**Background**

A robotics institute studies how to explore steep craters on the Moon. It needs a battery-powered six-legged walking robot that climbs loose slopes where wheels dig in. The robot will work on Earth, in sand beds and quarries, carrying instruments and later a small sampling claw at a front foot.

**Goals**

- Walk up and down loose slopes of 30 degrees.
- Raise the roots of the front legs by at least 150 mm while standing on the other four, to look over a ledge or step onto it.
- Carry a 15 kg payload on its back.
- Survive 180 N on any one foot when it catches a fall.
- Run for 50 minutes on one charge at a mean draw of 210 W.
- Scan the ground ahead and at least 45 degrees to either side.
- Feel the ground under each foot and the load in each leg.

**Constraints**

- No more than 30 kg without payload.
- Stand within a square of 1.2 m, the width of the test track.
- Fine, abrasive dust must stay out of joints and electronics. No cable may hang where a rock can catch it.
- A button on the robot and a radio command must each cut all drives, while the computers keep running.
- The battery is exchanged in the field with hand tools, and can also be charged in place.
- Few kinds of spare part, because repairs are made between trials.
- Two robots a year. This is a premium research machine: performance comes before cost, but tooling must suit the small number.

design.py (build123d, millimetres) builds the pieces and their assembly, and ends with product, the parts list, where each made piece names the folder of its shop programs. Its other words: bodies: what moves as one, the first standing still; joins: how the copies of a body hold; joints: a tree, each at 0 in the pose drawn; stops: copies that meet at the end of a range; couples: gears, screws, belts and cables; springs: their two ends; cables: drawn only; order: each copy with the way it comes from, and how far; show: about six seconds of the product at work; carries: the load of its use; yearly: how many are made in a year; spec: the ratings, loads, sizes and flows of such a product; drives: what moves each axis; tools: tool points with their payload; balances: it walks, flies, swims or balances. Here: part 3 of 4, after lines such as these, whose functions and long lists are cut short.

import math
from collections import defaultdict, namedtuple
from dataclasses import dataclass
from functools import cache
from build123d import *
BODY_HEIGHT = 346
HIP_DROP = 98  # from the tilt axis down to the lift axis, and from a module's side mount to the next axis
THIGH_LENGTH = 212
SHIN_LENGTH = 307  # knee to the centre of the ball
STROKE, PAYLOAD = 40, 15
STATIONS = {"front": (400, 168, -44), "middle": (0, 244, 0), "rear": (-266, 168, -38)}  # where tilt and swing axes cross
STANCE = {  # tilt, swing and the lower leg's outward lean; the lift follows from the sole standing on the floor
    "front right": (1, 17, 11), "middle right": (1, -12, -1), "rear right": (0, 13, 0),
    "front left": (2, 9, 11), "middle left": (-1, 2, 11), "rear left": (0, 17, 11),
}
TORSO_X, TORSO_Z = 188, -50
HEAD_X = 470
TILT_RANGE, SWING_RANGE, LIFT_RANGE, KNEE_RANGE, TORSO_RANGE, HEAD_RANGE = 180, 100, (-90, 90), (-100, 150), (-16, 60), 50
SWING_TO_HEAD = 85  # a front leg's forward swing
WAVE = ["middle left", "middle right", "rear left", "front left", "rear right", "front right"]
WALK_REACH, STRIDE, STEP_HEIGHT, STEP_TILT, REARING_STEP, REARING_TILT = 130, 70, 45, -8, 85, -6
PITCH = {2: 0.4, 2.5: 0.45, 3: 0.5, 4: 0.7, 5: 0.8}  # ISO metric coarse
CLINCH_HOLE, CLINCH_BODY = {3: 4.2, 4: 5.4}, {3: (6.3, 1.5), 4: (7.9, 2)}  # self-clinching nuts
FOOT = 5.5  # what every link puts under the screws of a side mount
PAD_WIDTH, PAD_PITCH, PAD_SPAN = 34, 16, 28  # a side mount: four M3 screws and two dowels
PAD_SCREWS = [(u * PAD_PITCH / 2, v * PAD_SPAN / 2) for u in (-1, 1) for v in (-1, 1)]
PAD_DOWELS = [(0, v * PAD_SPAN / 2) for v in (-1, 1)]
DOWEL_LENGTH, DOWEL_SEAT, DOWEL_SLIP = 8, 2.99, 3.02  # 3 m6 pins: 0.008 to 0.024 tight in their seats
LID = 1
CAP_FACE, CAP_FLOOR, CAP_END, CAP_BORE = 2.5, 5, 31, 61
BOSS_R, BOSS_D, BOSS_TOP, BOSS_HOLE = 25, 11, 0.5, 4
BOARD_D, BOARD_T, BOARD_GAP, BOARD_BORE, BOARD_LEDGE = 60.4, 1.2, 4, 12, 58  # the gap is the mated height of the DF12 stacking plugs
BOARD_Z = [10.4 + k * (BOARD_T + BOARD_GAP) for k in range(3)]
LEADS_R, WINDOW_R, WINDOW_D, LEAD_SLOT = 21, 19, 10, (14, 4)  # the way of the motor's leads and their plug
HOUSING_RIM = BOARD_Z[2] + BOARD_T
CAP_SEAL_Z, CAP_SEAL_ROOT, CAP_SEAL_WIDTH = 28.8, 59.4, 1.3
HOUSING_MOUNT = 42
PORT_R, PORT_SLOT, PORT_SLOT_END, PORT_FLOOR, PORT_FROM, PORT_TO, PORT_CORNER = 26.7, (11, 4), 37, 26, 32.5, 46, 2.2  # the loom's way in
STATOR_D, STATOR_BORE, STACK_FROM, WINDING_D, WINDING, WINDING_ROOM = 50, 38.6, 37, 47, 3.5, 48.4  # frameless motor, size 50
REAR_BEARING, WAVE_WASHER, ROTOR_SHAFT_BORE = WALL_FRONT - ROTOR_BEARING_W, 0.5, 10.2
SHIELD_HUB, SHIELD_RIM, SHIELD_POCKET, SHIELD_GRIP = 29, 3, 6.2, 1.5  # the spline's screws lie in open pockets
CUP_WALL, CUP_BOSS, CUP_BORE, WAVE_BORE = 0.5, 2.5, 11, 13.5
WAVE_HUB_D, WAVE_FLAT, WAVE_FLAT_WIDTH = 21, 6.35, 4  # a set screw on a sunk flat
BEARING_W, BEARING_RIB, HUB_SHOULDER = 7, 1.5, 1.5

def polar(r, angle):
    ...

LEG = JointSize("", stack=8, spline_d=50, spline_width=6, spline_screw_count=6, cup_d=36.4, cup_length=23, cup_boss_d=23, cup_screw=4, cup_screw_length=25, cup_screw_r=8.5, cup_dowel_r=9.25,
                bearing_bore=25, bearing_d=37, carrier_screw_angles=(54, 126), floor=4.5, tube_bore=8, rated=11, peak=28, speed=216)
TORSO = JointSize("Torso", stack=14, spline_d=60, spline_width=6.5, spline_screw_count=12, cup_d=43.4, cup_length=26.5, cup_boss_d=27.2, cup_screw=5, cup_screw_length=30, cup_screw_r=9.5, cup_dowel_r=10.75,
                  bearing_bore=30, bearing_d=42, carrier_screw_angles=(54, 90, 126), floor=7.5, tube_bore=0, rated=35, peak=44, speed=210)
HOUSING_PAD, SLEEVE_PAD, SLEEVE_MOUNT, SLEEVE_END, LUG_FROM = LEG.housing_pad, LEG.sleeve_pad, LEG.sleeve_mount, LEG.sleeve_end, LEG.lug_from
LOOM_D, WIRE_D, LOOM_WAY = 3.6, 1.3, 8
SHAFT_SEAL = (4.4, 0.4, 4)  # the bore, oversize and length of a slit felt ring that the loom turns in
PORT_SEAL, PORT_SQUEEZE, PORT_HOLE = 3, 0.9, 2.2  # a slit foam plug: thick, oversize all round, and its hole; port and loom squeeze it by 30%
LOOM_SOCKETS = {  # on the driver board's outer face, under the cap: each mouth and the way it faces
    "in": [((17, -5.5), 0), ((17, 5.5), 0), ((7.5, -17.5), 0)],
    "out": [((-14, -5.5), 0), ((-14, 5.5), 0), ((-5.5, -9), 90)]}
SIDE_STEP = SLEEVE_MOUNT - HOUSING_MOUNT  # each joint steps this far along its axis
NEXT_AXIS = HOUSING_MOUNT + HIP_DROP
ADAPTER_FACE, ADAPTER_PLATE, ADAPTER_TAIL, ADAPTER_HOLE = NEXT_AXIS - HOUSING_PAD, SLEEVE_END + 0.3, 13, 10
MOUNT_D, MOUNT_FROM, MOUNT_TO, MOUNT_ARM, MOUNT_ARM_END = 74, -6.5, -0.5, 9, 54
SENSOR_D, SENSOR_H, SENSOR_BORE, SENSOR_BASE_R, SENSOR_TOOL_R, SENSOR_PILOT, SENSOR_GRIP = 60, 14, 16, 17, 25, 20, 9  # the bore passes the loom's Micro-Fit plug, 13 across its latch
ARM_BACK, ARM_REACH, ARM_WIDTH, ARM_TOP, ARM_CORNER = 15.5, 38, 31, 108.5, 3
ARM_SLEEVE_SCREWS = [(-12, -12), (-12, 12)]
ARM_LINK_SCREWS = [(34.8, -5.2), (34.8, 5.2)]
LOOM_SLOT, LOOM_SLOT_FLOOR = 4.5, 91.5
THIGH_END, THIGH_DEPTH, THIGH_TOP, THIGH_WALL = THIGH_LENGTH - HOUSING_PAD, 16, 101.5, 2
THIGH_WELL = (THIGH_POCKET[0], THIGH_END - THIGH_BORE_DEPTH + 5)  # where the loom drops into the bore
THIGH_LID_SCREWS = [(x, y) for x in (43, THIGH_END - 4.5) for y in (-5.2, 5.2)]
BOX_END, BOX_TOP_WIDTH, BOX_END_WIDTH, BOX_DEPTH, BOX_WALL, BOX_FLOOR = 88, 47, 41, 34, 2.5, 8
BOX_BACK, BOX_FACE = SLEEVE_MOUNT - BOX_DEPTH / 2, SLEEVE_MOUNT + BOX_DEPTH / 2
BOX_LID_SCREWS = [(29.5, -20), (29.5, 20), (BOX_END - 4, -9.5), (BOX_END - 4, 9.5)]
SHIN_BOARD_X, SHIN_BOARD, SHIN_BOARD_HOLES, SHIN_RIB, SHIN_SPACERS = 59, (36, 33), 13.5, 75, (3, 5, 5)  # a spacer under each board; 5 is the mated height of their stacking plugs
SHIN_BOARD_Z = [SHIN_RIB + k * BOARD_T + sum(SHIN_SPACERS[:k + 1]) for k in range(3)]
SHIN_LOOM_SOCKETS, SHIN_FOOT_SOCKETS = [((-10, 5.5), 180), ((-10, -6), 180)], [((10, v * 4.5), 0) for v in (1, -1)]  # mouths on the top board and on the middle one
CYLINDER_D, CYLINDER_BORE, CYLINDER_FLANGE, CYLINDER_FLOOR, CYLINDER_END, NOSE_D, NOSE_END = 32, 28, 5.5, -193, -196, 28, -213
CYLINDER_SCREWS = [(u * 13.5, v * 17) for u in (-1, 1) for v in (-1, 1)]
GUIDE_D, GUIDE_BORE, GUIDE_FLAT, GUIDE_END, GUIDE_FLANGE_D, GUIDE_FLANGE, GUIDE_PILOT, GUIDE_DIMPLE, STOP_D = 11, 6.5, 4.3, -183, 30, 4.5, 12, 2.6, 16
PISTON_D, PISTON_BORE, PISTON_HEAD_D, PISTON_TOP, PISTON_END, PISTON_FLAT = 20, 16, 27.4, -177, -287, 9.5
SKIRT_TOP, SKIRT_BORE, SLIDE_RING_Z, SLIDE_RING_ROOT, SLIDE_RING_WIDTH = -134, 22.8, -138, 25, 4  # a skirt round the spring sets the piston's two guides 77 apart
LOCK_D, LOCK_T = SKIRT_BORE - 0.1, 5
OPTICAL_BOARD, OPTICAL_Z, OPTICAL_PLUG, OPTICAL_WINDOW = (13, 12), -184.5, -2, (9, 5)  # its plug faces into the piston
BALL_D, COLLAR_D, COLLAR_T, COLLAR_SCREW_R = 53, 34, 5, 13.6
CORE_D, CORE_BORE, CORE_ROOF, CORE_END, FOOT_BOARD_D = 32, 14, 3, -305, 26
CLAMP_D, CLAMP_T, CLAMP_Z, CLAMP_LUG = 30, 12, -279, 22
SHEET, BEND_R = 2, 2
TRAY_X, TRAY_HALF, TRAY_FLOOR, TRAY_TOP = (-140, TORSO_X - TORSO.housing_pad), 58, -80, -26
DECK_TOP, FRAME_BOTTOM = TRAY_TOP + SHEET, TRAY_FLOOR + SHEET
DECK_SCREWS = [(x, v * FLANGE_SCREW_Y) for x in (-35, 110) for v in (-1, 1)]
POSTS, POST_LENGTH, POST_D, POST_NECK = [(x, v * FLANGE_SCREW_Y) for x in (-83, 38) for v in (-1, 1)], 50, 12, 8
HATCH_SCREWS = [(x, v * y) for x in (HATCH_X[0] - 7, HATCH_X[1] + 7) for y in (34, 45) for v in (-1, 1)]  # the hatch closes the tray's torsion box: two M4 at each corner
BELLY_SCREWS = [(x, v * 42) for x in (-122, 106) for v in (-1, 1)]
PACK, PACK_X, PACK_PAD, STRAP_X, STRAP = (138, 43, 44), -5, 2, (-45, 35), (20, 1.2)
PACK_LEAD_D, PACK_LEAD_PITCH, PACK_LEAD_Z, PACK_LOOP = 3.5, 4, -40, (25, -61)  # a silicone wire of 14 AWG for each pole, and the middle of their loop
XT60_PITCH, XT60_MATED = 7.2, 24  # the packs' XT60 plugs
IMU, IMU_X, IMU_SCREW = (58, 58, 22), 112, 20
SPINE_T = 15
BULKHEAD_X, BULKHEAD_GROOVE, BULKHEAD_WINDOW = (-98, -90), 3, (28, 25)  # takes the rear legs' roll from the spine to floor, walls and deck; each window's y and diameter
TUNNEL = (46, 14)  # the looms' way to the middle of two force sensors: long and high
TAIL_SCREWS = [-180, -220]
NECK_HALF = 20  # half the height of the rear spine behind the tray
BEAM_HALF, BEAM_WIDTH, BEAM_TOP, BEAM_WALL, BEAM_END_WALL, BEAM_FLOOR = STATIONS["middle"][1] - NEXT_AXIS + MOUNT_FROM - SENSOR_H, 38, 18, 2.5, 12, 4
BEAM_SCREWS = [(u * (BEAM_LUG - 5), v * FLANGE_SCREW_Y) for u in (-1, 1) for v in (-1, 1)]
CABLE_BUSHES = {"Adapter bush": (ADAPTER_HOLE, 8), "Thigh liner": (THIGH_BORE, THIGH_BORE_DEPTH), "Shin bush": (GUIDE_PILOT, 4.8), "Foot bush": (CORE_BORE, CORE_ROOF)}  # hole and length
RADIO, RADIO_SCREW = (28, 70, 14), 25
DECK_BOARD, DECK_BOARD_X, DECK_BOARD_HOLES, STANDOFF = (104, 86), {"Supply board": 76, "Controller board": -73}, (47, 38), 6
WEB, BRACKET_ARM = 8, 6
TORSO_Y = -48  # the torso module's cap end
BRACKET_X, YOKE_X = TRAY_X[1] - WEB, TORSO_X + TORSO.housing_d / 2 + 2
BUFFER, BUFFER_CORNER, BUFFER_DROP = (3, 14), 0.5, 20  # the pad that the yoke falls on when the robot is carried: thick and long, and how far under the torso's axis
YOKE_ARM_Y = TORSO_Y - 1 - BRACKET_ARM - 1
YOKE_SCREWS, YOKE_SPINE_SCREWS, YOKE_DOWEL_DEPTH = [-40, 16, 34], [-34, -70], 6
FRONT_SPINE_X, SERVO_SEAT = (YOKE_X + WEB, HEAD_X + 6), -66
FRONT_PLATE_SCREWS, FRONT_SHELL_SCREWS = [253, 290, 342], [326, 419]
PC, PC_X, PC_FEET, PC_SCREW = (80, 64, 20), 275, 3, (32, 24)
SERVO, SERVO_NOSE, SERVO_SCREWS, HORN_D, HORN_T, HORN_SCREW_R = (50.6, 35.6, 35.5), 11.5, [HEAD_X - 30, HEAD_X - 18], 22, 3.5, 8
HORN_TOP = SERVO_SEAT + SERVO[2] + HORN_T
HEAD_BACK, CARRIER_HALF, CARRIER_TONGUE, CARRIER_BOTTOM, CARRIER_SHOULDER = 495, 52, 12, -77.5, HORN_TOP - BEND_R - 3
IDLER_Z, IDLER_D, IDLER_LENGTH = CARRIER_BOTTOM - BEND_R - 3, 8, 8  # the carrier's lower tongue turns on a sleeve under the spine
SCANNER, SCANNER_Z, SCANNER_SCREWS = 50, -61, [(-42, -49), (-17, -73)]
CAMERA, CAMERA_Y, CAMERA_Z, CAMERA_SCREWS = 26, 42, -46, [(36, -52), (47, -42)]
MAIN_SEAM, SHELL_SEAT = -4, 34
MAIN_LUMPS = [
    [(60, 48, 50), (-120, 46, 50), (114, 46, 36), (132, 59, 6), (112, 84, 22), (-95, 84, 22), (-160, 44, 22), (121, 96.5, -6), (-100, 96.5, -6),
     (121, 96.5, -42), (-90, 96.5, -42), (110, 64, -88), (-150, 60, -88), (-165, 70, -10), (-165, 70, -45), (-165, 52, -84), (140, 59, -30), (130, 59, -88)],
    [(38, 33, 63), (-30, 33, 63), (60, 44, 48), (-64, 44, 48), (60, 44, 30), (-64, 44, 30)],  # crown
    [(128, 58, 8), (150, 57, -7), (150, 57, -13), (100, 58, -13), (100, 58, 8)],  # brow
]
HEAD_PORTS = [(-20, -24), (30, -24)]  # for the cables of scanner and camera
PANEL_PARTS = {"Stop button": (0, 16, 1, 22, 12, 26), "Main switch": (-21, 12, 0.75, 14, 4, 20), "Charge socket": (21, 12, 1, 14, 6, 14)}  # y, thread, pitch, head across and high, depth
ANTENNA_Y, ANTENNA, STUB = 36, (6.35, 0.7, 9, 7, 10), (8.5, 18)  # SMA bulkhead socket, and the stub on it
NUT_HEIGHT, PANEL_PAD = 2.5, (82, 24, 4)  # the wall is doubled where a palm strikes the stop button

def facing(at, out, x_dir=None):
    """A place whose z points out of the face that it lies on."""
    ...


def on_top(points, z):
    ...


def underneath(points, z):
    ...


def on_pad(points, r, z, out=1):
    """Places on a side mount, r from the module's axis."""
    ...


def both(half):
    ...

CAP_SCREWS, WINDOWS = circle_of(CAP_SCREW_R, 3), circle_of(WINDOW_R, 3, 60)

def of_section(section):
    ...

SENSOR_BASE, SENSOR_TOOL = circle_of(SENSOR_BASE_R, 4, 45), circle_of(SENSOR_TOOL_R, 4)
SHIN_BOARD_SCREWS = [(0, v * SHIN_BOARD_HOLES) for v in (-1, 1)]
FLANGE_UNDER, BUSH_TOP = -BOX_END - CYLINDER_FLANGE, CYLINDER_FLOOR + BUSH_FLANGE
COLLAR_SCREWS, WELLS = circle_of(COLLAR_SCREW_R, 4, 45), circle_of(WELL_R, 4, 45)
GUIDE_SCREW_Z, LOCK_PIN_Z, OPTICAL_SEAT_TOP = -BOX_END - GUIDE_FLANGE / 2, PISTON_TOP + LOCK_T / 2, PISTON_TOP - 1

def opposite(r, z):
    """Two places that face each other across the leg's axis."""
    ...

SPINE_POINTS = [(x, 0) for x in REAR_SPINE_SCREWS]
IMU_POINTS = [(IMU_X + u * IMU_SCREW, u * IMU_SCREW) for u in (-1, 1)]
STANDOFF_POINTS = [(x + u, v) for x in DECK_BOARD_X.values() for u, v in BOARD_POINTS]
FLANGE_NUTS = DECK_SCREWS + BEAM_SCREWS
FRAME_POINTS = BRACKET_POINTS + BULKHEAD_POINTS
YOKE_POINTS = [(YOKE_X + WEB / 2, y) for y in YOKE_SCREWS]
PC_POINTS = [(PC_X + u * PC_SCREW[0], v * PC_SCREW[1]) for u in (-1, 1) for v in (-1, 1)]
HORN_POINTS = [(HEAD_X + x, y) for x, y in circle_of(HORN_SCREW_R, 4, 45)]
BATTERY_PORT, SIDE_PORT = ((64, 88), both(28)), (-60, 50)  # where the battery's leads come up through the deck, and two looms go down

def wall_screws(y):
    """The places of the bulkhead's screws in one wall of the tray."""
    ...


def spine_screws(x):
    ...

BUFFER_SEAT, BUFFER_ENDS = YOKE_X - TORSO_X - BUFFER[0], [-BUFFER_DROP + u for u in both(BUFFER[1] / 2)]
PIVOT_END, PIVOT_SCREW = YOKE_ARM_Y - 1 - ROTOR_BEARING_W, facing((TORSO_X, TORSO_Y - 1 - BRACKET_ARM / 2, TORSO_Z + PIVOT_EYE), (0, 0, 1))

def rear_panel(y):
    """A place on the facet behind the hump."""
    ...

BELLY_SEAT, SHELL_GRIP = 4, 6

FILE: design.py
def make_clinch_nut(d):
    body, height = CLINCH_BODY[d]
    return of_section([(d, -0.9), (CLINCH_HOLE[d], -0.9), (CLINCH_HOLE[d], 0), (body, 0), (body, height), (d, height)])


# ================================================================ putting it together
PLACES, BODIES = defaultdict(list), defaultdict(list, body=[])
JOINS, JOINTS, COUPLES, DRIVES, STOPS, SPRINGS, CABLES, ORDER, TOOLS, CARRIES = ([] for _ in range(10))
X, Y, Z = Vector(1, 0, 0), Vector(0, 1, 0), Vector(0, 0, 1)
BODY = Pos(0, 0, BODY_HEIGHT)


def point(frame, at):
    return [round(v, 3) for v in (frame * Pos(at)).position]


def way(frame, along):
    return [round(v, 6) for v in ((frame * Pos(along)).position - frame.position).normalized()]


def put(piece, body, at):
    PLACES[piece].append(at)
    BODIES[body].append(name := f"{piece}-{len(PLACES[piece])}")
    return name

def step(copies, frame=None, along=None, travel=60):
    copies = [copies] if isinstance(copies, str) else copies
    return {"put": copies, "from": way(frame, along), "travel": travel} if frame else {"put": copies}


def fit(piece, body, frame, along, travel=60):
    """A new copy, and the step that brings it in."""
    return step(put(piece, body, frame), frame, along, travel)


def fasten(piece, body, frame, places, travel=None):
    """Screws, pins or nuts that come in along their places' z."""
    travel = travel or int(piece.rpartition("x")[2]) + 2
    return step([put(piece, body, frame * p) for p in places], frame * places[0], Z, travel)


def group(name, steps):
    ORDER.append({"group": name, "steps": steps})
    return "@" + name


def join(how, step_or_copies, *others):
    for copy in step_or_copies["put"] if isinstance(step_or_copies, dict) else step_or_copies:
        JOINS.extend([copy, other, how] for other in others)
    return step_or_copies


def first(a_step):
    return a_step["put"][0]


def run(body, frame, *stations):
    """A stretch of a cable: (point, heading) in a frame of that body."""
    return [[body, point(frame, at), way(frame, heading)] for at, heading in stations]


def cable(d, *stretches, finish="black rubber"):
    CABLES.append({"d": d, "finish": finish, "through": [s for stretch in stretches for s in stretch]})


def dowels(body, frame, r, z, seat):
    return join("press", fasten("Dowel 3x8", body, frame, on_pad(PAD_DOWELS, r - DOWEL_LENGTH / 2, z)), seat)


BEND, WIRE_BEND = 11, 4.5  # the bending radii of a loom and of its single wires
Module = namedtuple("Module", "group out loom seal closing")


def tails(body, frame, sockets, z, root, heading):
    """A loom's wires, from each socket on a board to where they gather; there they turn to the loom's heading."""
    for mouth, angle in sockets:
        start, out = Vector(*mouth, z), Vector(polar(1, angle))
        toward = (Vector(*root, z) - start - 3 * out).normalized()
        cable(WIRE_D, run(body, frame, (start, out), (Vector(*root, z) - WIRE_BEND * toward, toward), (Vector(*root, z) + WIRE_BEND * heading, heading)))


WIRE_Z, ENTRY_Z = BOARD_Z[0] - 1.4, CAP_FLOOR - 2  # in the sockets under the cap, and where the wires gather in an entry cap


def entry_tails(body, frame):
    """A tilt module's incoming wires: from each socket round its side and back over it, to the middle of the cap."""
    for (x, y), _ in LOOM_SOCKETS["in"]:
        aside, over = math.copysign(WIRE_BEND, y if abs(y) < PAD_PITCH else -y), CAP_FLOOR + 1.8
        toward = -Vector(x - 2, y + 2 * aside).normalized()
        cable(WIRE_D, run(body, frame, ((x, y, WIRE_Z), X), ((x + WIRE_BEND, y + aside, WIRE_Z - 1), aside * Y), ((x, y + 2 * aside, over), -X),
                          (Z * (over + 1) - WIRE_BEND * toward, toward), ((0, 0, ENTRY_Z), -Z)))


def module(name, fixed, driven, frame, angle, sense, travel, s=LEG, entry=False):
    """One joint module with its joint, its rotor and its drive. It stays open until it is joined to its neighbours and its looms are drawn through:
    then come the slit seal of its shaft, and the boards and cap that close it. entry: a loom comes in through the cap."""
    rotor, out = f"{name} rotor", frame * Rot(0, 0, angle)

    shaft = put(s.name("Rotor shaft"), rotor, frame)
    magnets = join("glue", fit(s.name("Rotor"), rotor, frame, Z, 40), shaft)
    shield = put(s.name("Bearing shield"), fixed, frame)
    rear, front = ([put("Rotor bearing inner", rotor, at), put("Rotor bearing outer", fixed, at)] for at in (frame * Pos(0, 0, z) for z in (REAR_BEARING, s.front_bearing)))
    wave = fit(s.name("Wave generator"), rotor, frame, Z, 15)
    join("press", [rear[0], front[0]], shaft)
    join("glue", front[1:], shield)
    rotor_set = group(f"{name} rotor set", [step(shaft), magnets, step(rear, frame, -Z, 8), step(front, frame, Z, 21), step(shield, frame, Z, 21), wave,
                                            fasten("Set screw M3x4", rotor, frame, [facing((WAVE_FLAT + 4, 0, s.wave_screw_z), (1, 0, 0))])])

    housing = put(s.name("Motor housing"), fixed, frame)
    stator = join("glue", fit(s.name("Stator"), fixed, frame, Z, 32), housing)
    join("glue", rear[1:], housing)  # it sets under the wave washer's preload
    motor = group(f"{name} motor", [step(housing), stator, fit("Wave washer", fixed, frame, Z, 38), dowels(fixed, frame, s.housing_pad, HOUSING_MOUNT, housing)])

    carrier, hub, sleeve = put(s.name("Bearing carrier"), fixed, frame), put(s.name("Output hub"), driven, out), put(s.name("Driven sleeve"), driven, out)
    pair = [[put(s.name("Output bearing inner"), driven, out * Pos(0, 0, z)), put(s.name("Output bearing outer"), fixed, frame * Pos(0, 0, z))] for z in s.bearings]
    for inner, outer in pair:
        join("press", [inner], hub)
        join("glue", [outer], carrier)
    cup, tube = fit(s.name("Flexspline"), driven, out, -Z, 30), fit(s.name("Hollow shaft" if s.tube_bore else "Encoder shaft"), driven, out, -Z, 50)
    # The output stands square while the carrier's screws are driven, with its side mount between them.
    carrier_screws = [{"put": fasten("Button screw M3x10", fixed, frame, on_top([(x, y) for x, y in s.carrier_screws if side * y > 0], s.carrier_flange))["put"],
                       "path": [[10.2 * v for v in way(frame, Z)], [20 * v for v in way(frame, side * Y)]]} for side in (-1, 1)]
    steps = [
        step(carrier), step(group(f"{name} hub", [step(hub), step(pair[0], frame, Z, 18)]), frame, -Z, 42), step(pair[1], frame, Z, 10),
        join("press", fasten("Dowel 3x24", driven, out, on_top(s.cup_dowels, s.cup_end - CUP_BOSS + 0.2)), hub),
        step(put(s.name("Dust seal"), fixed, frame * Pos(0, 0, s.seal_z)), frame, Z, 28), step(sleeve, frame, Z, 30),
        cup, tube, fasten(f"Screw M{s.cup_screw}x{s.cup_screw_length}", driven, out, underneath(s.cup_screws, s.tube_flange)), fit(s.name("Circular spline"), fixed, frame, -Z, 45),
        step(rotor_set, frame, -Z, 50), fasten("Button screw M3x14", fixed, frame, underneath(s.spline_screws, s.spline_from - SHIELD_GRIP)),
        step(motor, frame, -Z, 42), *carrier_screws, dowels(driven, out, s.sleeve_pad, s.sleeve_mount, sleeve),
        join("glue", fit("Encoder magnet", driven, out, -Z, 8), first(tube)), step(put("Cap seal", fixed, frame * Pos(0, 0, CAP_SEAL_Z)), frame, -Z, 10),
        join("press", fit("Port seal", fixed, frame * Location(Plane.YZ.offset(s.housing_pad - PORT_SEAL)), Z, 6), housing)]  # round the incoming loom, whose plugs have passed the port
    seal = join("press", fit("Shaft seal", driven, out * Pos(0, 0, s.tube_end - SHAFT_SEAL[2]), Z, 14), first(tube)) if s.tube_bore else None

    closing = []
    for board, z in zip(("Sensor board", "Logic board", "Driver board"), BOARD_Z[::-1]):
        if board != "Sensor board":
            closing.append(fit("Board spacer", fixed, frame * Pos(0, 0, z + BOARD_T), -Z, 10))
        closing.append(fit(board, fixed, frame * Pos(0, 0, z), -Z, 10))
    cap = fit("Entry cap" if entry else "Electronics cap", fixed, frame, -Z, 30)
    closing += [cap, fasten("Screw M2.5x30", fixed, frame, underneath(CAP_SCREWS, CAP_FACE))]
    if entry:
        closing.append(join("press", fit("Entry seal", fixed, frame * Pos(0, 0, BOSS_TOP), -Z, 8), first(cap)))
        entry_tails(fixed, frame)
    else:
        tails(fixed, frame, LOOM_SOCKETS["in"][s is TORSO:], WIRE_Z, (PORT_R, 0), Z)

    axis = {"on": fixed, "type": "hinge", "axis": way(frame, sense * Z)}
    JOINTS.append({"name": name, "moves": driven, "at": point(frame, (0, 0, s.bearings[1] - BEARING_RIB / 2)), "range": [round(v, 1) for v in travel], **axis})
    JOINTS.append({"name": rotor, "moves": rotor, "at": point(frame, (0, 0, HOUSING_MOUNT)), **axis})
    COUPLES.append({"follows": rotor, "drive": name, "ratio": -100, "between": [first(wave), first(cup)], "unit": True})
    # There is no holding brake. Without power the driver board shorts the windings, and the robot sinks slowly.
    DRIVES.append({"joint": name, "by": [first(stator), first(magnets)], "rated": s.rated, "peak": s.peak, "speed": s.speed, "brake": False})
    for angle, d, end, finish in ((180, 2, BOARD_Z[0] + BOARD_T, "red rubber"), (60, 1.5, HOUSING_RIM, "grey rubber")):
        cable(d, run(fixed, frame * Rot(0, 0, angle), ((LEADS_R, 0, STACK_FROM - WINDING), -Z), ((WINDOW_R, 0, HOUSING_RIM + 1), -Z), ((WINDOW_R, 0, end), -Z)), finish=finish)
    if s.tube_bore:
        tails(fixed, frame, LOOM_SOCKETS["out"][name.endswith("knee"):], WIRE_Z, (0, 0), Z)  # one power pair goes on to the shin
    loom = run(fixed, frame, ((0, 0, WIRE_Z + WIRE_BEND), Z)) + run(driven, out, ((0, 0, s.carrier_end), Z))
    return Module(group(f"{name} module", steps), out, loom, seal, closing)


def loom_in(body, frame):
    """Through a housing's side mount, and past the boards to the outer one."""
    return run(body, frame, ((PORT_R + BEND, 0, HOUSING_MOUNT), -X), ((PORT_R, 0, HOUSING_MOUNT - BEND), -Z), ((PORT_R, 0, WIRE_Z + WIRE_BEND), -Z))


LOOM_ARM_Z, LOOM_LINK_Z = ARM_TOP - 3.5, LOOM_SLOT_FLOOR + 2.5


def end_arm(body, out):
    """The steps that fit an end arm, and the loom's way through it."""
    steps = [fit("End arm", body, out, Z, 15), fit("Arm lid", body, out, Z, 15), fasten("Button screw M2.5x16", body, out, on_top(ARM_SLEEVE_SCREWS + ARM_LINK_SCREWS, ARM_TOP + LID))]
    return steps, run(body, out, ((0, 0, LOOM_ARM_Z - BEND), Z), ((BEND, 0, LOOM_ARM_Z), X), ((18, 0, LOOM_ARM_Z), X), ((35.5, 0, LOOM_LINK_Z), X))


def bush(piece, body, at, seat):
    """A nylon liner where a loom passes a drilled hole."""
    return join("glue", fit(piece, body, at, Z, CABLE_BUSHES[piece][1] + 2), first(seat))


def grommets(body, points):
    return {"put": [put("Grommet", body, BODY * p) for p in on_top(points, DECK_TOP)], "from": [0, 0, 1], "travel": 6}


def adapter(name, body, driving, driven, piece, screw, seat):
    """Screws the next module onto its adapter, and both onto the sleeve, whose two spare threads are plugged against dust."""
    out = driving.out
    plate = fit(piece, body, out, -Z, 15)
    pair = group(f"{name} with adapter", [step(driven.group), plate, bush("Adapter bush", body, out * underneath([(0, 0)], ADAPTER_PLATE)[0], plate),
                                          fasten("Screw M3x12", body, out, underneath(PAD_SCREWS, ADAPTER_FACE - FOOT))])
    return [fasten("Set screw M2.5x4", body, out, on_top(ARM_SLEEVE_SCREWS, SLEEVE_END)), driving.seal, step(pair, out, X, 60), fasten(screw, body, out, on_pad(PAD_SCREWS, SLEEVE_PAD + seat, SLEEVE_MOUNT))]


def root_screws(body, out):
    """The screws of a thigh or shin box: in from the open side, then into the sleeve."""
    screws = fasten("Screw M3x10", body, out, on_pad(PAD_SCREWS, SLEEVE_PAD + FOOT, SLEEVE_MOUNT))
    return {"put": screws["put"], "path": [[16 * v for v in way(out, X)], [40 * v for v in way(out, Z)]]}


def suspension(leg, shin, foot, frame, claw):
    """The steps that screw the spring cylinder under the shin box, and then the sole onto its piston."""
    cylinder, piston, core = put("Spring cylinder", shin, frame), put("Piston", foot, frame), put("Foot core", foot, frame)
    seat = frame * facing((PISTON_FLAT + 0.5, 0, OPTICAL_Z), (1, 0, 0), (0, 1, 0))
    lock = fit("Rotation lock", foot, frame, Z, 50)
    head = group(f"{leg} piston", [step(piston), join("glue", fit("Optical board", foot, seat, Z, 10), piston), lock,
                                   *[join("press", fasten("Dowel 2x6", foot, frame, [p]), piston) for p in opposite(PISTON_HEAD_D / 2 - 6.2, LOCK_PIN_Z)],
                                   fit("Slide ring", foot, frame * Pos(0, 0, SLIDE_RING_Z), Z, 10)])
    liner, spring = join("snap", fit("Piston bush", shin, frame, Z, 130), cylinder), fit("Leg spring", shin, frame * Pos(0, 0, PISTON_TOP + LOCK_T), Z, 90)
    guide = fit("Guide shaft", shin, frame, Z, 100)
    wiper_cap = put("Wiper cap", shin, frame)
    join("press", [wiper_cap], cylinder)
    wiper = group(f"{leg} wiper", [step(wiper_cap), join("press", fit("Piston wiper", shin, frame, Z, 17), wiper_cap)])
    unit = group(f"{leg} suspension", [step(cylinder), liner, step(wiper, frame, -Z, 15), step(head, frame, Z, 205), spring, guide, *[fasten("Set screw M2.5x6", shin, frame, [p]) for p in opposite(GUIDE_FLANGE_D / 2 + 4.2, GUIDE_SCREW_Z)]])
    steps = [step(unit, frame, -Z, 20), fasten("Screw M3x10", shin, frame, underneath(CYLINDER_SCREWS, FLANGE_UNDER))]
    if claw:
        turned_out = frame * Rot(0, 0, 90 * claw)
        steps += [fit("Tool clamp", foot, turned_out, -Z, 25), fasten("Screw M4x20", foot, turned_out, [facing((PISTON_D / 2 - 0.04 + 20, 0, CLAMP_Z + CLAMP_T / 2), (1, 0, 0))])]
        TOOLS.append({"on": piston, "at": point(frame, (0, 0, -SHIN_LENGTH - BALL_D / 2)), "payload_kg": 0})  # no claw is fitted

    # The foot board goes in with its lead plugged; the lead's free plug is drawn up the guide shaft, and turns with the sole until that is tight.
    ball = put("Foot ball", foot, frame)
    gel = join("glue", {"put": [put("Sensor gel", foot, frame * p) for p in on_top(WELLS, CORE_END)], "in_place": "poured"}, ball)
    join("glue", [ball], core)
    sole = group(f"{leg} sole", [step(core), bush("Foot bush", foot, frame * Pos(0, 0, PISTON_END), step(core)),
                                 join("glue", fit("Foot board", foot, frame * facing((0, 0, CORE_END + BOARD_T), (0, 0, -1), (1, 0, 0)), Z, 10), core),
                                 step(group(f"{leg} ball", [step(ball), gel]), frame, -Z, 30),
                                 fit("Foot collar", foot, frame, Z, 10), fasten("Button screw M2.5x10", foot, frame, on_top(COLLAR_SCREWS, PISTON_END + COLLAR_T))])
    slide = f"{leg} slide"
    JOINTS.append({"name": slide, "type": "slide", "on": shin, "moves": foot, "at": point(frame, (0, 0, CYLINDER_FLOOR)), "axis": way(frame, Z), "range": [0, STROKE]})
    STOPS.extend([{"joint": slide, "at": 0, "between": [piston, first(liner)]}, {"joint": slide, "at": STROKE, "between": [first(lock), first(guide)]}])
    SPRINGS.append({"copy": first(spring), "from": [shin, point(frame, (0, 0, -BOX_END - GUIDE_FLANGE))], "to": [foot, point(frame, (0, 0, PISTON_TOP + LOCK_T))]})
    return steps + [step(sole, frame, -Z, 20)]


def foot_leads(shin, foot, out, frame):
    """From the analog board down the guide shaft. In the piston the foot's lead winds, and the optical board's hangs in a loop, to follow the stroke."""
    plug, loop = OPTICAL_Z + OPTICAL_PLUG, GUIDE_END - STROKE - 15
    ends = [[((-4, 4, -225), -Z), ((-4, -4, -255), -Z), ((0, 0, PISTON_END), -Z), ((0, 0, CORE_END + BOARD_T), -Z)],
            [((0, -1.5, loop), -Z), ((3.3, -0.7, loop - 3.5), X), ((6.5, 0, loop), Z), ((6.5, 0, plug - 3.5), Z), ((PISTON_FLAT + 0.5, 0, plug), X)]]
    for ((x, y), _), d, end in zip(SHIN_FOOT_SOCKETS, (1.5, 1), ends):
        aside = math.copysign(1.2, y)
        cable(d, run(shin, out, ((SHIN_BOARD_X + x, y, SHIN_BOARD_Z[1] + BOARD_T + 1.5), X), ((BOX_END - 5, aside, SLEEVE_MOUNT), X), ((-GUIDE_END, aside, SLEEVE_MOUNT), X)),
              run(foot, frame, *end), finish="grey rubber")


def ball_at(tilt, swing, lift, lean, hand, side):
    """The centre of a leg's ball, from its station."""
    (out, up), (down, aside) = polar(THIGH_LENGTH, lift), polar(SHIN_LENGTH, lean)
    return (Rot(0, tilt, 0) * Rot(0, 0, swing) * Pos(2 * hand * SIDE_STEP, side * (out + aside), up - down - HIP_DROP)).position


def lift_angle(height, tilt, swing, lean, hand, side):
    """The thigh's rise at which the sole stands on the floor."""
    low, high = 0, 60
    while high - low > 1e-6:
        lift = (low + high) / 2
        low, high = (lift, high) if height + ball_at(tilt, swing, lift, lean, hand, side).Z < BALL_D / 2 else (low, lift)
    return lift


def build_leg(leg, trunk):
    """Gives the steps that mount a leg on the trunk, and the place where its loom enters."""
    station, side = leg.split()[0], 1 if leg.endswith("left") else -1
    hand = -1 if station == "rear" else 1  # the rear legs step backward at each joint, the others forward
    (x, y, z), (tilt, swing, lean) = STATIONS[station], STANCE[leg]
    lift, turn = lift_angle(BODY_HEIGHT + z, tilt, swing, lean, hand, side), hand * side
    shoulder, hip, thigh, shin, foot = (f"{leg} {link}" for link in ("shoulder", "hip", "thigh", "shin", "foot"))

    m1 = BODY * facing((x, side * (y - NEXT_AXIS), z), (0, side, 0), (0, 0, 1))
    j1 = module(f"{leg} tilt", trunk, shoulder, m1, side * tilt, side, [v - tilt for v in both(TILT_RANGE)], entry=True)
    m2 = j1.out * facing((HOUSING_MOUNT, 0, NEXT_AXIS), (-1, 0, 0), (0, 0, -1))
    sweep = (-SWING_RANGE, SWING_TO_HEAD if station == "front" else SWING_RANGE)
    j2 = module(f"{leg} swing", shoulder, hip, m2, -90 * turn - swing, -1, sorted(-side * v - swing for v in sweep))
    m3 = j2.out * facing((-HOUSING_MOUNT, 0, NEXT_AXIS), (1, 0, 0), (0, 0, -1))
    j3 = module(f"{leg} lift", hip, thigh, m3, -turn * (90 - lift), turn, [v - lift for v in LIFT_RANGE])
    m4 = j3.out * facing((THIGH_LENGTH, 0, SIDE_STEP), (0, 0, 1), (-1, 0, 0))
    j4 = module(f"{leg} knee", thigh, shin, m4, -turn * (lift - lean - 90), turn, [v + lift - lean for v in KNEE_RANGE])
    out3, out4, lower = j3.out, j4.out, j4.out * facing((0, 0, SLEEVE_MOUNT), (-1, 0, 0), (0, 0, 1))
    LIFTS[leg] = lift

    link, box, mount = fit("Thigh", thigh, out3, X, 20), fit("Shin box", shin, out4, X, 20), fit("Leg mount", trunk, m1, Z, 20)
    (arm3, through3), (arm4, through4) = end_arm(thigh, out3), end_arm(shin, out4)
    steps = [
        step(j1.group), *adapter(f"{leg} swing", shoulder, j1, j2, "Shoulder adapter", "Screw M3x12", FOOT + 2),
        *adapter(f"{leg} lift", hip, j2, j3, "Hip adapter", "Button screw M3x10", FOOT),  # the thigh passes over these low heads
        link, root_screws(thigh, out3), bush("Thigh liner", thigh, out3 * on_pad([(0, 0)], THIGH_END, SLEEVE_MOUNT)[0], link),
        step(j4.group, out3, X, 20), fasten("Screw M3x12", thigh, out3, on_pad(PAD_SCREWS, THIGH_END - FOOT, SLEEVE_MOUNT, -1)),  # with a hex key
        box, root_screws(shin, out4), bush("Shin bush", shin, out4 * on_pad([(0, 0)], BOX_END - 3.2, SLEEVE_MOUNT)[0], box),
        *suspension(leg, shin, foot, lower, turn if station == "front" else 0)]
    posts = [(SHIN_BOARD_X, y) for _, y in SHIN_BOARD_SCREWS]
    for board, z, spacer in zip(("Shin logic board", "Analog board", "Converter board"), SHIN_BOARD_Z, SHIN_SPACERS):
        steps += [fasten(f"Spacer {spacer} mm", shin, out4, on_top(posts, z - spacer), 35), fit(board, shin, out4 * Pos(SHIN_BOARD_X, 0, z), Z, 35)]
    top = SHIN_BOARD_Z[2] + BOARD_T
    steps += [fasten("Screw M2.5x22", shin, out4, on_top(posts, top)), j3.seal, j4.seal, *arm3, *arm4,
              fit("Thigh lid", thigh, out3, Z, 10), fasten("Button screw M2.5x6", thigh, out3, on_top(THIGH_LID_SCREWS, THIGH_TOP + LID)),
              fit("Shin lid", shin, out4, Z, 10), fasten("Button screw M2.5x6", shin, out4, on_top(BOX_LID_SCREWS, BOX_FACE + LID)),
              *j4.closing, *j3.closing, *j2.closing, *j1.closing]

    cable(LOOM_D, j1.loom, loom_in(shoulder, m2))
    cable(LOOM_D, j2.loom, loom_in(hip, m3))
    cable(LOOM_D, j3.loom, through3, run(thigh, out3, ((THIGH_WELL[0] + 5, 0, LOOM_LINK_Z), X), ((THIGH_WELL[1] - 8, 0, SLEEVE_MOUNT), X)), loom_in(thigh, m4))
    cable(LOOM_D, j4.loom, through4)
    for (u, v), _ in SHIN_LOOM_SOCKETS:
        cable(WIRE_D, through4[-1:], run(shin, out4, ((SHIN_BOARD_X + u, v, top + 1.4), X)))
    foot_leads(shin, foot, out4, lower)

    # The loom's plugs go ahead of the leg through mount and sensor, whose bores leave it 6 of play for the slide onto the dowels.
    sensor, onto_dowels = m1 * Pos(0, 0, MOUNT_FROM - SENSOR_H), [[travel * v for v in way(m1, along)] for travel, along in ((4.5, -X), (80, Z))]
    mounting = [fit("Force sensor", trunk, sensor, Z, 20), fasten("Screw M4x16", trunk, sensor, on_top(SENSOR_BASE, SENSOR_GRIP)),
                mount, fasten("Button screw M4x10", trunk, m1, on_top(SENSOR_TOOL, MOUNT_TO - 2.5)),
                {"put": [group(f"{leg} leg", steps)], "path": onto_dowels}, fasten("Screw M3x12", trunk, m1, on_pad(PAD_SCREWS, HOUSING_PAD + FOOT, HOUSING_MOUNT))]
    return mounting, run(trunk, m1, ((0, 0, MOUNT_FROM), Z), ((0, 0, ENTRY_Z), Z))


BOARD_TOP, OVER_PLUGS = TRAY_TOP + SHEET + STANDOFF + 1.6, 12.5
LOOM_CELLS = {"rear": -110, "front": -81, "middle": -52}  # each leg has a power plug, a data plug and a plug for its force sensor
PLUGS = {  # x and y in the body's frame
    **{f"{station}{kind}": (x + u, y) for station, x in LOOM_CELLS.items() for kind, u, y in (("", 0, 20), (" data", 0, 29), (" sensor", 12, 29))},
    "torso": (SIDE_PORT[0], -4), "torso data": (SIDE_PORT[0] - 9, -4), "inertial unit": (SIDE_PORT[0], SIDE_PORT[1] - 15),
    "power in": (-29, 0), "control in": (-38, 36), "radio": (-118, 0), "computer link": (-38, -36),
    "battery": (76, 17), "power out": (32, 0), "control out": (42, 38), "stop": (44, -38), "switch": (57, -38), "charge": (96, 36), "computer": (122, 0), "head servo": (122, 10),
}


def rising(plug, side, height, heading, r=BEND):
    """From a plug on a deck board up to a height, and round to a level heading."""
    at = Vector(PLUGS[plug][0], side * PLUGS[plug][1], 0)
    return [(at + Z * BOARD_TOP, Z), (at + Z * (height - r), Z), (at + Z * height + heading * r, heading)]


def landing(plug, side, height, heading, r=BEND):
    return [(at, -along) for at, along in rising(plug, side, height, -heading, r)[::-1]]


def data_tail(loom, side):
    """The data wires leave a loom over its power plug."""
    (x, y), (u, v) = PLUGS[loom], PLUGS[f"{loom} data"]
    cable(WIRE_D, run("body", BODY, ((u, side * v, BOARD_TOP), Z), ((u, side * v, BOARD_TOP + 4), Z), ((x, side * y, OVER_PLUGS - BEND), Z)))


def leg_cables(leg, trunk, entry):
    """A leg's loom and its force sensor's lead, from the controller board."""
    station, s = leg.split()[0], 1 if leg.endswith("left") else -1
    (x, _, z), rim, lane = STATIONS[station], SENSOR_D / 2, SPINE_T / 2 + 3.5
    on = math.copysign(1, x)  # along a spine, into its tunnel, and out through the sensor
    tunnel = [((x - on * (TUNNEL[0] - 4), s * lane, z), on * X), ((x - on * (rim - 6), s * 2, z), on * X), ((x - on * BEND, s * 2, z), on * X), ((x, s * (2 + BEND), z), s * Y)]
    along, up = polar(rim, 15)
    up_the_rim = [((x - on * (along + gap), s * (lane + 3), z + up), on * X) for gap in (8, 0)]
    if station == "middle":
        over, y = BEAM_TOP + 4, BEAM_HALF - BEAM_END_WALL - 18
        main = rising("middle", s, OVER_PLUGS, s * Y)
        own = [((-34, s * y, over), X), ((-BEND, s * y, over), X), ((0, s * y, over - BEND), -Z), ((0, s * (y + BEND), 0), s * Y)]
        lead = [((-rim - 10, s * 74, 0), s * Y), ((-rim - 10, s * 79, 0), s * Y), ((-rim, s * 88, 0), X)]
    elif station == "rear":
        main, own = rising("rear", s, OVER_PLUGS, -X) + [((-160, s * lane, -12), -X)], [((-205, s * lane, z), -X), *tunnel]
        lead = up_the_rim
    else:
        # a bow over the torso module gives the slack for its range
        main = rising("front", s, 27, X) + [((25, s * 20, 27), X), ((95, s * 30, 20), X), ((140, s * 36, -12), X), ((160, s * 36, -10), X)]
        own = [((194, s * 24, -7), X), ((228, s * 36, -13), X), ((312, s * 36, -14), X), ((334, s * 24, -28), (1, -0.9 * s, -1.1)), *tunnel]
        lead = [(Vector(at) - 3 * Z, heading) for at, heading in own[:3]] + up_the_rim
    cable(LOOM_D, run("body", BODY, *main), run(trunk, BODY, *own), entry)
    data_tail(station, s)
    beside = rising(f"{station} sensor", s, main[2][0].Z - 3, main[2][1], BEND - 3) + [(Vector(at) - 3 * Z, heading) for at, heading in main[3:]]
    cable(2, run("body", BODY, *beside), run(trunk, BODY, *lead), finish="grey rubber")


def panel_part(name, nut, y):
    at = BODY * rear_panel(y)
    part = fit(name, "body", at, Z, 35)
    return [part, step(put(nut, "body", at * Pos(0, 0, -PANEL_PAD[2] - NUT_HEIGHT)), at, -Z, 30)]

def build_robot():
    # the torso joint, with the front spine
    mt = BODY * facing((TORSO_X, TORSO_Y, TORSO_Z), (0, 1, 0), (-1, 0, 0))
    torso = module("torso", "body", "front", mt, 180, -1, TORSO_RANGE, TORSO)
    out = torso.out
    yoke, bracket = put("Torso yoke", "front", BODY), fit("Torso bracket", "body", BODY, -X, 50)
    front = group("front frame", [step(yoke), fit("Front spine", "front", BODY, X, 20), fasten("Button screw M4x12", "front", BODY, [facing((YOKE_X + 2.5, 0, z), (-1, 0, 0)) for z in YOKE_SPINE_SCREWS])])
    seat = BODY * facing((TORSO_X, YOKE_ARM_Y - 1, TORSO_Z), (0, -1, 0))
    bearing = [put("Pivot bearing inner", "body", seat), put("Pivot bearing outer", "front", seat)]
    join("glue", bearing[1:], yoke)
    pin = fit("Pivot pin", "body", BODY * facing((TORSO_X, PIVOT_END, TORSO_Z), (0, -1, 0)), Z, 18)
    nose = BODY * Pos(TORSO_X, TORSO_Y - 1 - BRACKET_ARM / 2, TORSO_Z) * Rot(0, -TORSO_RANGE[0], 0) * facing((BUFFER_SEAT, 0, -BUFFER_DROP), (1, 0, 0), (0, 1, 0))
    buffer = join("glue", fit("Buffer", "body", nose, Z, 10), first(bracket))
    STOPS.append({"joint": "torso", "at": TORSO_RANGE[0], "between": [yoke, first(buffer)]})
    waist = group("waist", [
        step(torso.group), *torso.closing, bracket, bush("Adapter bush", "body", mt * on_pad([(0, 0)], TORSO.housing_pad + WEB, HOUSING_MOUNT)[0], bracket),
        fasten("Screw M3x12", "body", mt, on_pad(PAD_SCREWS, TORSO.housing_pad + FOOT, HOUSING_MOUNT)), buffer,
        step(front, BODY, X, 60), fasten("Screw M3x10", "front", out, on_pad(PAD_SCREWS, TORSO.sleeve_pad + FOOT, TORSO.sleeve_mount), 25), step(bearing, seat, Z, 10),
        pin, fasten("Set screw M3x8", "body", BODY, [PIVOT_SCREW * Pos(0, 0, -1.01)])])

    # the main frame and what it carries
    tray, deck = put("Main tray", "body", BODY), put("Main deck", "body", BODY)
    decked = group("deck", [step(deck), join("press", step([put("Standoff M3x8", "body", BODY * p) for p in on_top(STANDOFF_POINTS, TRAY_TOP)], BODY, -Z, 12), deck),
                            grommets("body", [(SIDE_PORT[0], y) for y in both(SIDE_PORT[1])])])
    beam = group("beam", [step(put("Cross beam", "body", BODY)), fit("Radio", "body", BODY * Pos(0, 0, DECK_TOP + BEAM_FLOOR), Z, 45),
                          fasten("Button screw M3x8", "body", BODY, underneath([(0, y) for y in both(RADIO_SCREW)], DECK_TOP + 2))])
    hatch = put("Battery hatch", "body", BODY)
    pad = join("glue", fit("Battery pad", "body", BODY, Z, 10), hatch)
    packs = [put("Battery pack", "body", BODY * Pos(PACK_X, y, TRAY_FLOOR + PACK_PAD)) for y in both(PACK[1] / 2)]
    straps = join("tie", [put("Battery strap", "body", BODY * Pos(x, 0, 0)) for x in STRAP_X], *packs)  # they close on their own hooks and loops
    battery = group("battery", [step(hatch), pad, *[step(p, BODY, Z, 20) for p in packs], {"put": straps, "in_place": "tied"}])
    tail = group("rear frame", [step(put("Rear spine", "body", BODY)), fit("Rear bulkhead", "body", BODY, X, 10), fasten("Button screw M4x12", "body", BODY, spine_screws(BULKHEAD_X[1]))])
    steps = [
        step(tray), join("press", fasten("Clinch nut M3", "body", BODY, underneath(FLANGE_NUTS, TRAY_TOP - SHEET), 6), tray),
        join("press", fasten("Clinch nut M3", "body", BODY, on_top(BELLY_SCREWS, FRAME_BOTTOM), 6), tray), join("press", fasten("Clinch nut M4", "body", BODY, on_top(HATCH_SCREWS, FRAME_BOTTOM), 6), tray),
        fit("Inertial unit", "body", BODY * Pos(IMU_X, 0, FRAME_BOTTOM), Z, 60), fasten("Button screw M3x8", "body", BODY, underneath(IMU_POINTS, TRAY_FLOOR)),
        step(tail, BODY, Z, 60), step(waist, BODY, X, 30), fasten("Button screw M4x10", "body", BODY, underneath(FRAME_POINTS, TRAY_FLOOR)),
        fasten("Button screw M5x12", "body", BODY, underneath(SPINE_POINTS, TRAY_FLOOR)), *[fasten("Button screw M4x10", "body", BODY, wall_screws(y)) for y in both(TRAY_HALF)],
        step(decked, BODY, Z, 30), fasten("Button screw M4x10", "body", BODY, on_top(FRAME_POINTS, DECK_TOP)), fasten("Button screw M5x12", "body", BODY, on_top(SPINE_POINTS, DECK_TOP)),
        fasten("Button screw M3x8", "body", BODY, on_top(DECK_SCREWS, DECK_TOP)),
        step(beam, BODY, Z, 30), fasten("Screw M3x12", "body", BODY, on_top(BEAM_SCREWS, DECK_TOP + BEAM_FLOOR)),
        fasten("Shell post", "body", BODY, on_top(POSTS, DECK_TOP), 10), fasten("Screw M5x16", "body", BODY, underneath(POSTS, TRAY_TOP - SHEET)),
        *[fit(board, "body", BODY * Pos(x, 0, DECK_TOP + STANDOFF), Z, 30) for board, x in DECK_BOARD_X.items()], fasten("Button screw M3x8", "body", BODY, on_top(STANDOFF_POINTS, BOARD_TOP)),
        step(battery, BODY, -Z, 60), fasten("Button screw M4x8", "body", BODY, underneath(HATCH_SCREWS, TRAY_FLOOR - SHEET))]

    # the front frame and the head
    plate_points = YOKE_POINTS + [(x, 0) for x in FRONT_PLATE_SCREWS]
    servo, horn, idler = put("Head servo", "front", BODY), put("Servo horn", "head", BODY), BODY * underneath([(HEAD_X, 0)], FRAME_BOTTOM)[0]
    scanner = group("scanner", [step(put("Right head shell", "head", BODY)), fit("Laser scanner", "head", BODY, Y, 60)])
    camera = group("camera", [step(put("Left head shell", "head", BODY)), fit("Camera", "head", BODY, -Y, 60)])
    behind = lambda points: [facing((HEAD_BACK - SHEET, y, z), (-1, 0, 0)) for y, z in points]
    head = group("head", [step(put("Head carrier", "head", BODY)), step(scanner, BODY, X, 20), fasten("Button screw M3x8", "head", BODY, behind(SCANNER_SCREWS)),
                          step(camera, BODY, Y, 30), fasten("Button screw M3x8", "head", BODY, behind(CAMERA_SCREWS))])
    steps += [
        fit("Front plate", "front", BODY * Pos(0, 0, TRAY_TOP), Z, 20), fasten("Button screw M4x10", "front", BODY, on_top(plate_points, DECK_TOP)),
        fit("Computer", "front", BODY * Pos(PC_X, 0, DECK_TOP), Z, 30), fasten("Button screw M3x8", "front", BODY, underneath(PC_POINTS, TRAY_TOP)),
        fit("Front plate", "front", BODY * Pos(0, 0, TRAY_FLOOR), -Z, 20), fasten("Button screw M4x10", "front", BODY, underneath(plate_points, TRAY_FLOOR)),
        step([servo, horn], BODY, Z, 45), fasten("Screw M3x16", "front", BODY, underneath([(x, 0) for x in SERVO_SCREWS], FRAME_BOTTOM)),
        step(head, BODY, X, 40), fasten("Screw M2x5", "head", BODY, on_top(HORN_POINTS, HORN_TOP + SHEET)),
        fit("Idler sleeve", "front", idler, Z, 10), fasten("Button screw M4x16", "front", idler, [Pos(0, 0, IDLER_LENGTH)])]
    JOINTS.append({"name": "head", "type": "hinge", "on": "front", "moves": "head", "at": point(BODY, (HEAD_X, 0, HORN_TOP - 6)), "axis": [0, 0, 1], "range": list(both(HEAD_RANGE))})
    DRIVES.append({"joint": "head", "by": [servo, horn], "rated": 0.8, "peak": 3.7, "speed": 400, "brake": False})

    for leg in STANCE:
        trunk = "front" if leg.startswith("front") else "body"
        mounting, entry = build_leg(leg, trunk)
        steps += mounting
        leg_cables(leg, trunk, entry)

    # the shells
    back = put("Back shell", "body", BODY)
    panel = [s for name, (y, *_) in PANEL_PARTS.items() for s in panel_part(name, f"{name} nut", y)]
    for y in both(ANTENNA_Y):
        panel += [*panel_part("Antenna socket", "Antenna nut", y), join("press", fit("Antenna", "body", BODY * rear_panel(y), Z, 10), f"Antenna socket-{len(PLACES['Antenna'])}")]
    studs = fasten("Hard point", "body", BODY, on_top(POSTS, SHELL_SEAT), 20)
    # a payload's feet are bolted onto the four hard points, astride the crown
    TOOLS.append({"on": first(studs), "at": point(BODY, ((POSTS[0][0] + POSTS[-1][0]) / 2, 0, MAIN_LUMPS[1][0][2])), "payload_kg": PAYLOAD})
    CARRIES.append({"on": studs["put"], "newtons": round(PAYLOAD * 9.81)})
    steps += [fit("Belly shell", "body", BODY, -Z, 100), fasten("Button screw M3x10", "body", BODY, underneath(BELLY_SCREWS, TRAY_FLOOR - BELLY_SEAT)),
              step(group("back", [step(back), *panel]), BODY, Z, 70), studs]
    for roll in (0, 180):
        at = BODY * Pos(0, 0, STATIONS["rear"][2]) * Rot(roll, 0, 0)
        steps += [fit("Tail shell", "body", at, Z, 50), fasten("Screw M3x12", "body", at, on_top([(x, 0) for x in TAIL_SCREWS], NECK_HALF + SHELL_GRIP), 25)]
    shell_points = [(x, 0) for x in FRONT_SHELL_SCREWS]
    steps += [fit("Neck shell", "front", BODY, Z, 70), fasten("Screw M3x12", "front", BODY, on_top(shell_points, TRAY_TOP + SHELL_GRIP), 45),
              fit("Chest shell", "front", BODY, -Z, 70), fasten("Screw M3x12", "front", BODY, underneath(shell_points, FRAME_BOTTOM - SHELL_GRIP), 45)]
    ORDER.extend(steps)

    # the trunk's own cables
    (x, y), low = SIDE_PORT, TORSO_Z + 4
    for s, d, start, end in ((-1, LOOM_D, rising("torso", 1, OVER_PLUGS, -Y) + [((x, BEND - y, OVER_PLUGS), -Y), ((x, -y, OVER_PLUGS - BEND), -Z)], loom_in("body", mt)),
                             (1, 2.5, rising("inertial unit", 1, 0, Y, 7.5) + [((x, y, -7.5), -Z)], run("body", BODY, ((IMU_X - 10, 10, low), X), ((IMU_X, 10, FRAME_BOTTOM + IMU[2]), -Z)))):
        cable(d, run("body", BODY, *start, ((x, s * y, low + BEND), -Z), ((x + BEND, s * y, low), X), ((78, s * y, low), X), *[((BRACKET_X - 6, TORSO_Y + HOUSING_MOUNT, TORSO_Z), X)] * (s < 0)), end)
    data_tail("torso", 1)
    (x, y), (loop_y, loop_z), end, under = PLUGS["battery"], PACK_LOOP, PACK_X + PACK[0] / 2, DECK_TOP + STANDOFF
    for s in (-1, 1):  # the loop lets the packs down far enough to unplug them through the opening
        for pole, finish in ((1, "red rubber"), (-1, "black rubber")):
            r = BEND + PACK_LEAD_PITCH * (pole != s)
            down = [((end + BEND, s * (loop_y + r), z), -Z) for z in (PACK_LEAD_Z - BEND, loop_z)]
            up = [((x, s * y + pole * XT60_PITCH / 2, z), Z) for z in (under - XT60_MATED, under)]
            cable(PACK_LEAD_D, run("body", BODY, ((end, s * (loop_y + r), PACK_LEAD_Z), X), *down, ((x, s * loop_y, loop_z - r), -s * Y), ((x, s * (loop_y - r), loop_z), Z), *up), finish=finish)
    cable(5, run("body", BODY, *rising("power out", 1, 34, -X, 16), *landing("power in", 1, 34, -X, 16)), finish="red rubber")
    cable(2, run("body", BODY, *rising("control out", 1, 23, -X), *landing("control in", 1, 23, -X)))
    for start, y, finish in ((rising("computer", 1, 0, X, 8), 0, "red rubber"), (rising("computer link", 1, 23, X) + [((25, -30, 23), X), ((105, -6, 12), X)], -6, "grey rubber")):
        cable(2.5, run("body", BODY, *start, ((150, y, -12), X), ((168, y, -9), X)), run("front", BODY, ((195, y + 8, -7), X), ((224, y, -11), X), ((PC_X - PC[0] / 2, y, -11), X)), finish=finish)
    radio_top = DECK_TOP + BEAM_FLOOR + RADIO[2]
    cable(2, run("body", BODY, *rising("radio", 1, 20, X), ((-50, 0, 42), X), ((-8, 0, 42), X), ((2, 0, 32), -Z), ((2, 0, radio_top), -Z)), finish="grey rubber")
    for (y, *_, depth), plug, lane in zip(PANEL_PARTS.values(), ("stop", "switch", "charge"), (-8, -26, 26)):
        tip = rear_panel(y) * Pos(0, 0, -depth)
        cable(2, run("body", BODY * tip, ((0, 0, 0), -Z)), run("body", BODY, (tip.position + (12, 0, -5), X), ((-75, lane, 33), X), ((10, lane, 33), X), *landing(plug, 1, 33, X)))
    for y in both(ANTENNA_Y):
        cable(1.8, run("body", BODY * rear_panel(y), ((0, 0, -ANTENNA[4]), -Z)), run("body", BODY, ((-128, y, 17), X), ((-60, y, 26), X), ((-8, y * 0.8, 26), X), ((0, y * 0.8, 18), -Z), ((0, y * 0.8, radio_top), -Z)))
    ports = PC_X + PC[0] / 2
    to_servo = lambda y: [((370, y, -9), X), ((427, y, -9), X), ((438, y, -20), -Z), ((438, y, SERVO_SEAT + SERVO[2]), -Z)]  # over the force sensors
    cable(2, run("front", BODY, ((ports, -13, -12), X), *to_servo(-13)), finish="grey rubber")
    y = PLUGS["head servo"][1]
    cable(2, run("body", BODY, *rising("head servo", 1, 0, X, 8), ((150, y, -12), X), ((168, y, -9), X)),
          run("front", BODY, ((195, y + 6, -4), X), ((218, 30, -6), (1, 1.2, -0.3)), ((236, 41, -13), X), ((306, 41, -10), X), ((326, 26, -8), (1, -1.6, 0)), ((342, 13, -9), X), *to_servo(13)), finish="red rubber")
    for (y, z), top in zip(HEAD_PORTS, (SCANNER_Z + SCANNER / 2, CAMERA_Z + CAMERA / 2)):
        s = math.copysign(1, y)
        cable(2.5, run("front", BODY, ((ports, s * 9, -8), X), ((428, s * 9, -8), X), ((HEAD_X - 8, s * 3, -16), X)),
              run("head", BODY, ((HEAD_BACK - 1, y, z), X), ((HEAD_BACK + 3, y, z), X), ((HEAD_BACK + 12, y + s, top), -Z)))


def leg_pose(leg, ball, tilt):
    """The joint values that put a leg's ball at a place given from its station."""
    side, hand = 1 if leg.endswith("left") else -1, -1 if leg.startswith("rear") else 1
    (tilt0, swing0, lean0), (x, y, z) = STANCE[leg], (Rot(0, -tilt, 0) * Pos(ball)).position
    reach, height = math.sqrt(x * x + y * y - (2 * SIDE_STEP) ** 2), z + HIP_DROP
    span = math.hypot(reach, height)
    swing = math.remainder(math.degrees(math.atan2(y, x) - math.atan2(side * reach, 2 * hand * SIDE_STEP)), 360)
    lift = math.degrees(math.atan2(height, reach) + math.acos((THIGH_LENGTH ** 2 + span ** 2 - SHIN_LENGTH ** 2) / (2 * THIGH_LENGTH * span)))
    out, up = polar(THIGH_LENGTH, lift)
    lean = math.degrees(math.atan2(reach - out, up - height))
    values = {"tilt": tilt - tilt0, "swing": swing - swing0, "lift": lift - LIFTS[leg], "knee": lean - lift - lean0 + LIFTS[leg]}
    return {f"{leg} {joint}": round(value, 1) for joint, value in values.items()}


def gait():
    """A wave gait with the head scanning: one leg steps at a time, and sets its foot close in. Then the middle feet go ahead of the centre of mass, and the torso rears.
    With the feet close in, a lift joint bears 8 N m at most and 15 with the payload (10 as its mean), the torso 24. The first steps from the wide stance take 14 and 15 N m,
    with the payload 23 and 29: it is put on once the feet are in."""
    side, hand = lambda leg: 1 if leg.endswith("left") else -1, lambda leg: -1 if leg.startswith("rear") else 1
    tilts = {leg: tilt for leg, (tilt, *_) in STANCE.items()}
    balls = {leg: ball_at(tilt, swing, LIFTS[leg], lean, hand(leg), side(leg)) for leg, (tilt, swing, lean) in STANCE.items()}
    steps = [(leg, STRIDE / 2, 0) for leg in WAVE] + [(f"middle {s}", REARING_STEP, REARING_TILT) for s in ("left", "right")]
    show = []
    for k, (leg, ahead, tilt) in enumerate(steps):
        start, x = balls[leg], hand(leg) * SIDE_STEP + ahead
        goal = Vector(x, side(leg) * math.sqrt(WALK_REACH ** 2 + (2 * SIDE_STEP) ** 2 - x * x), start.Z)
        for ball, angle in (((start + goal) / 2 + STEP_HEIGHT * Z, STEP_TILT), (goal, tilt)):
            balls = {other: at - X * STRIDE / 10 * (k < len(WAVE)) for other, at in balls.items()} | {leg: ball}
            tilts[leg] = angle
            move = {joint: value for other in STANCE for joint, value in leg_pose(other, balls[other], tilts[other]).items()}
            show.append({"move": move | {"head": round(35 * math.sin(math.pi * (len(show) + 1) / len(steps)))}, "seconds": 0.3})
    reach = {f"front {s} {joint}": angle for s in ("left", "right") for joint, angle in (("tilt", -20), ("lift", 5), ("knee", 10))}
    return show + [{"move": {"torso": 32, **reach}, "seconds": 1.2}, {"move": {"torso": 0} | {joint: move[joint] for joint in reach}, "seconds": 1.2}]


LIFTS = {}
build_robot()

# ================================================================ the list of pieces
GOLD, DARK, SHELL_PAINT = "#b9b493 anodised aluminium", "#3c3a39 anodised aluminium", "#4d4e5a paint"
AL7075, AL6061, AL5052, ACETAL = "aluminium 7075-T6", "aluminium 6061-T6", "aluminium 5052-H32", "acetal (POM)"
MADE = [
    (AL7075, GOLD, ["Motor housing", "Bearing carrier", "Driven sleeve", "Hollow shaft", "Output hub", "Leg mount", "Shoulder adapter", "Hip adapter", "Thigh", "Guide shaft", "Piston", "Torso bracket", "Torso yoke", "Shell post", "Pivot pin"]),
    (AL7075, GOLD, ["Torso motor housing", "Torso bearing carrier", "Torso driven sleeve", "Torso encoder shaft", "Torso output hub"]),
    (AL7075, "blue anodised aluminium", ["Rotor shaft", "Torso rotor shaft"]),
    (AL6061, GOLD, ["Electronics cap", "Entry cap", "Bearing shield", "Torso bearing shield", "End arm", "Shin box", "Spring cylinder", "Foot collar", "Foot core", "Tool clamp", "Rear spine", "Rear bulkhead", "Cross beam", "Front spine"]),
    (AL5052, DARK, ["Thigh lid", "Arm lid", "Shin lid", "Battery hatch", "Head carrier"]),
    (AL5052, "aluminium", ["Main tray", "Main deck", "Front plate"]),
    (ACETAL, "white plastic", ["Board spacer", "Piston bush", "Rotation lock"]),
    (ACETAL, "black plastic", ["Wiper cap"]),
    ("spring steel", "steel", ["Leg spring"]),
    ("TPU", "#66636a rubber", ["Foot ball", "Buffer"]),
    ("foam", "black foam", ["Battery pad", "Port seal"]),
    ("PETG", SHELL_PAINT, ["Back shell", "Belly shell", "Tail shell", "Neck shell", "Chest shell", "Right head shell", "Left head shell"]),
    ("FR4", "green plastic", ["Driver board", "Logic board", "Sensor board", "Converter board", "Analog board", "Shin logic board", "Optical board", "Foot board", "Supply board", "Controller board"]),
]
SCREWS = {name: ({"Screw": "ISO4762", "Button": "ISO7380", "Set": "ISO4026"}[name.split()[0]], name.split()[-1]) for name in PLACES if "screw m" in name.lower()}


def thread(d, start, along, length, male=False, pitch=None):
    return {"male": male, "d": d, "pitch": pitch or PITCH[d], "from": list(start), "to": list(Vector(start) + along * length)}


def unit(name, grams, finish="black plastic", material="aluminium", threads=()):
    return {"bought": name, "grams": grams, "finish": finish, "material": material, **({"threads": list(threads)} if threads else {})}


def drive_units(s, motor, gear, bearing, grams):
    """What is bought for one size of module; grams: of stator, rotor, circular spline, flexspline, wave generator and a bearing's two rings."""
    set_screw = [thread(3, (WAVE_HUB_D / 2, 0, s.wave_screw_z), -X, (WAVE_HUB_D - WAVE_BORE) / 2)]
    units = [("Stator", motor, "copper"), ("Rotor", motor, "blackened steel"), ("Circular spline", gear, "steel"), ("Flexspline", gear, "steel"), ("Wave generator", gear, "steel", set_screw),
             ("Output bearing inner", bearing, "steel"), ("Output bearing outer", bearing, "steel")]
    return {s.name(name): unit(bought, mass, finish, "steel", *threads) for (name, bought, finish, *threads), mass in zip(units, grams)}


HEAD_SERVO = "geared bus servo 12 V, 3.7 N m"
PIECES = {name: {"folder": name.lower().replace(" ", "_"), "material": material, "finish": finish} for material, finish, names in MADE for name in names}
PIECES |= {name: {"bought": " ".join(size)} for name, size in SCREWS.items()}
PIECES |= {name: {"bought": "ISO2338 " + name.split()[1]} for name in PLACES if name.startswith("Dowel")}
PIECES |= {
    **drive_units(LEG, "frameless brushless motor ILM 50x8, 48 V 140 W, with Hall sensors", "strain wave reducer, size 14, 100:1, light component set",
                  "angular contact ball bearing 71805 B, 25x37x7, 40 degrees, greased, C0 3.5 kN", (62, 24, 24, 12, 25, 9, 12)),
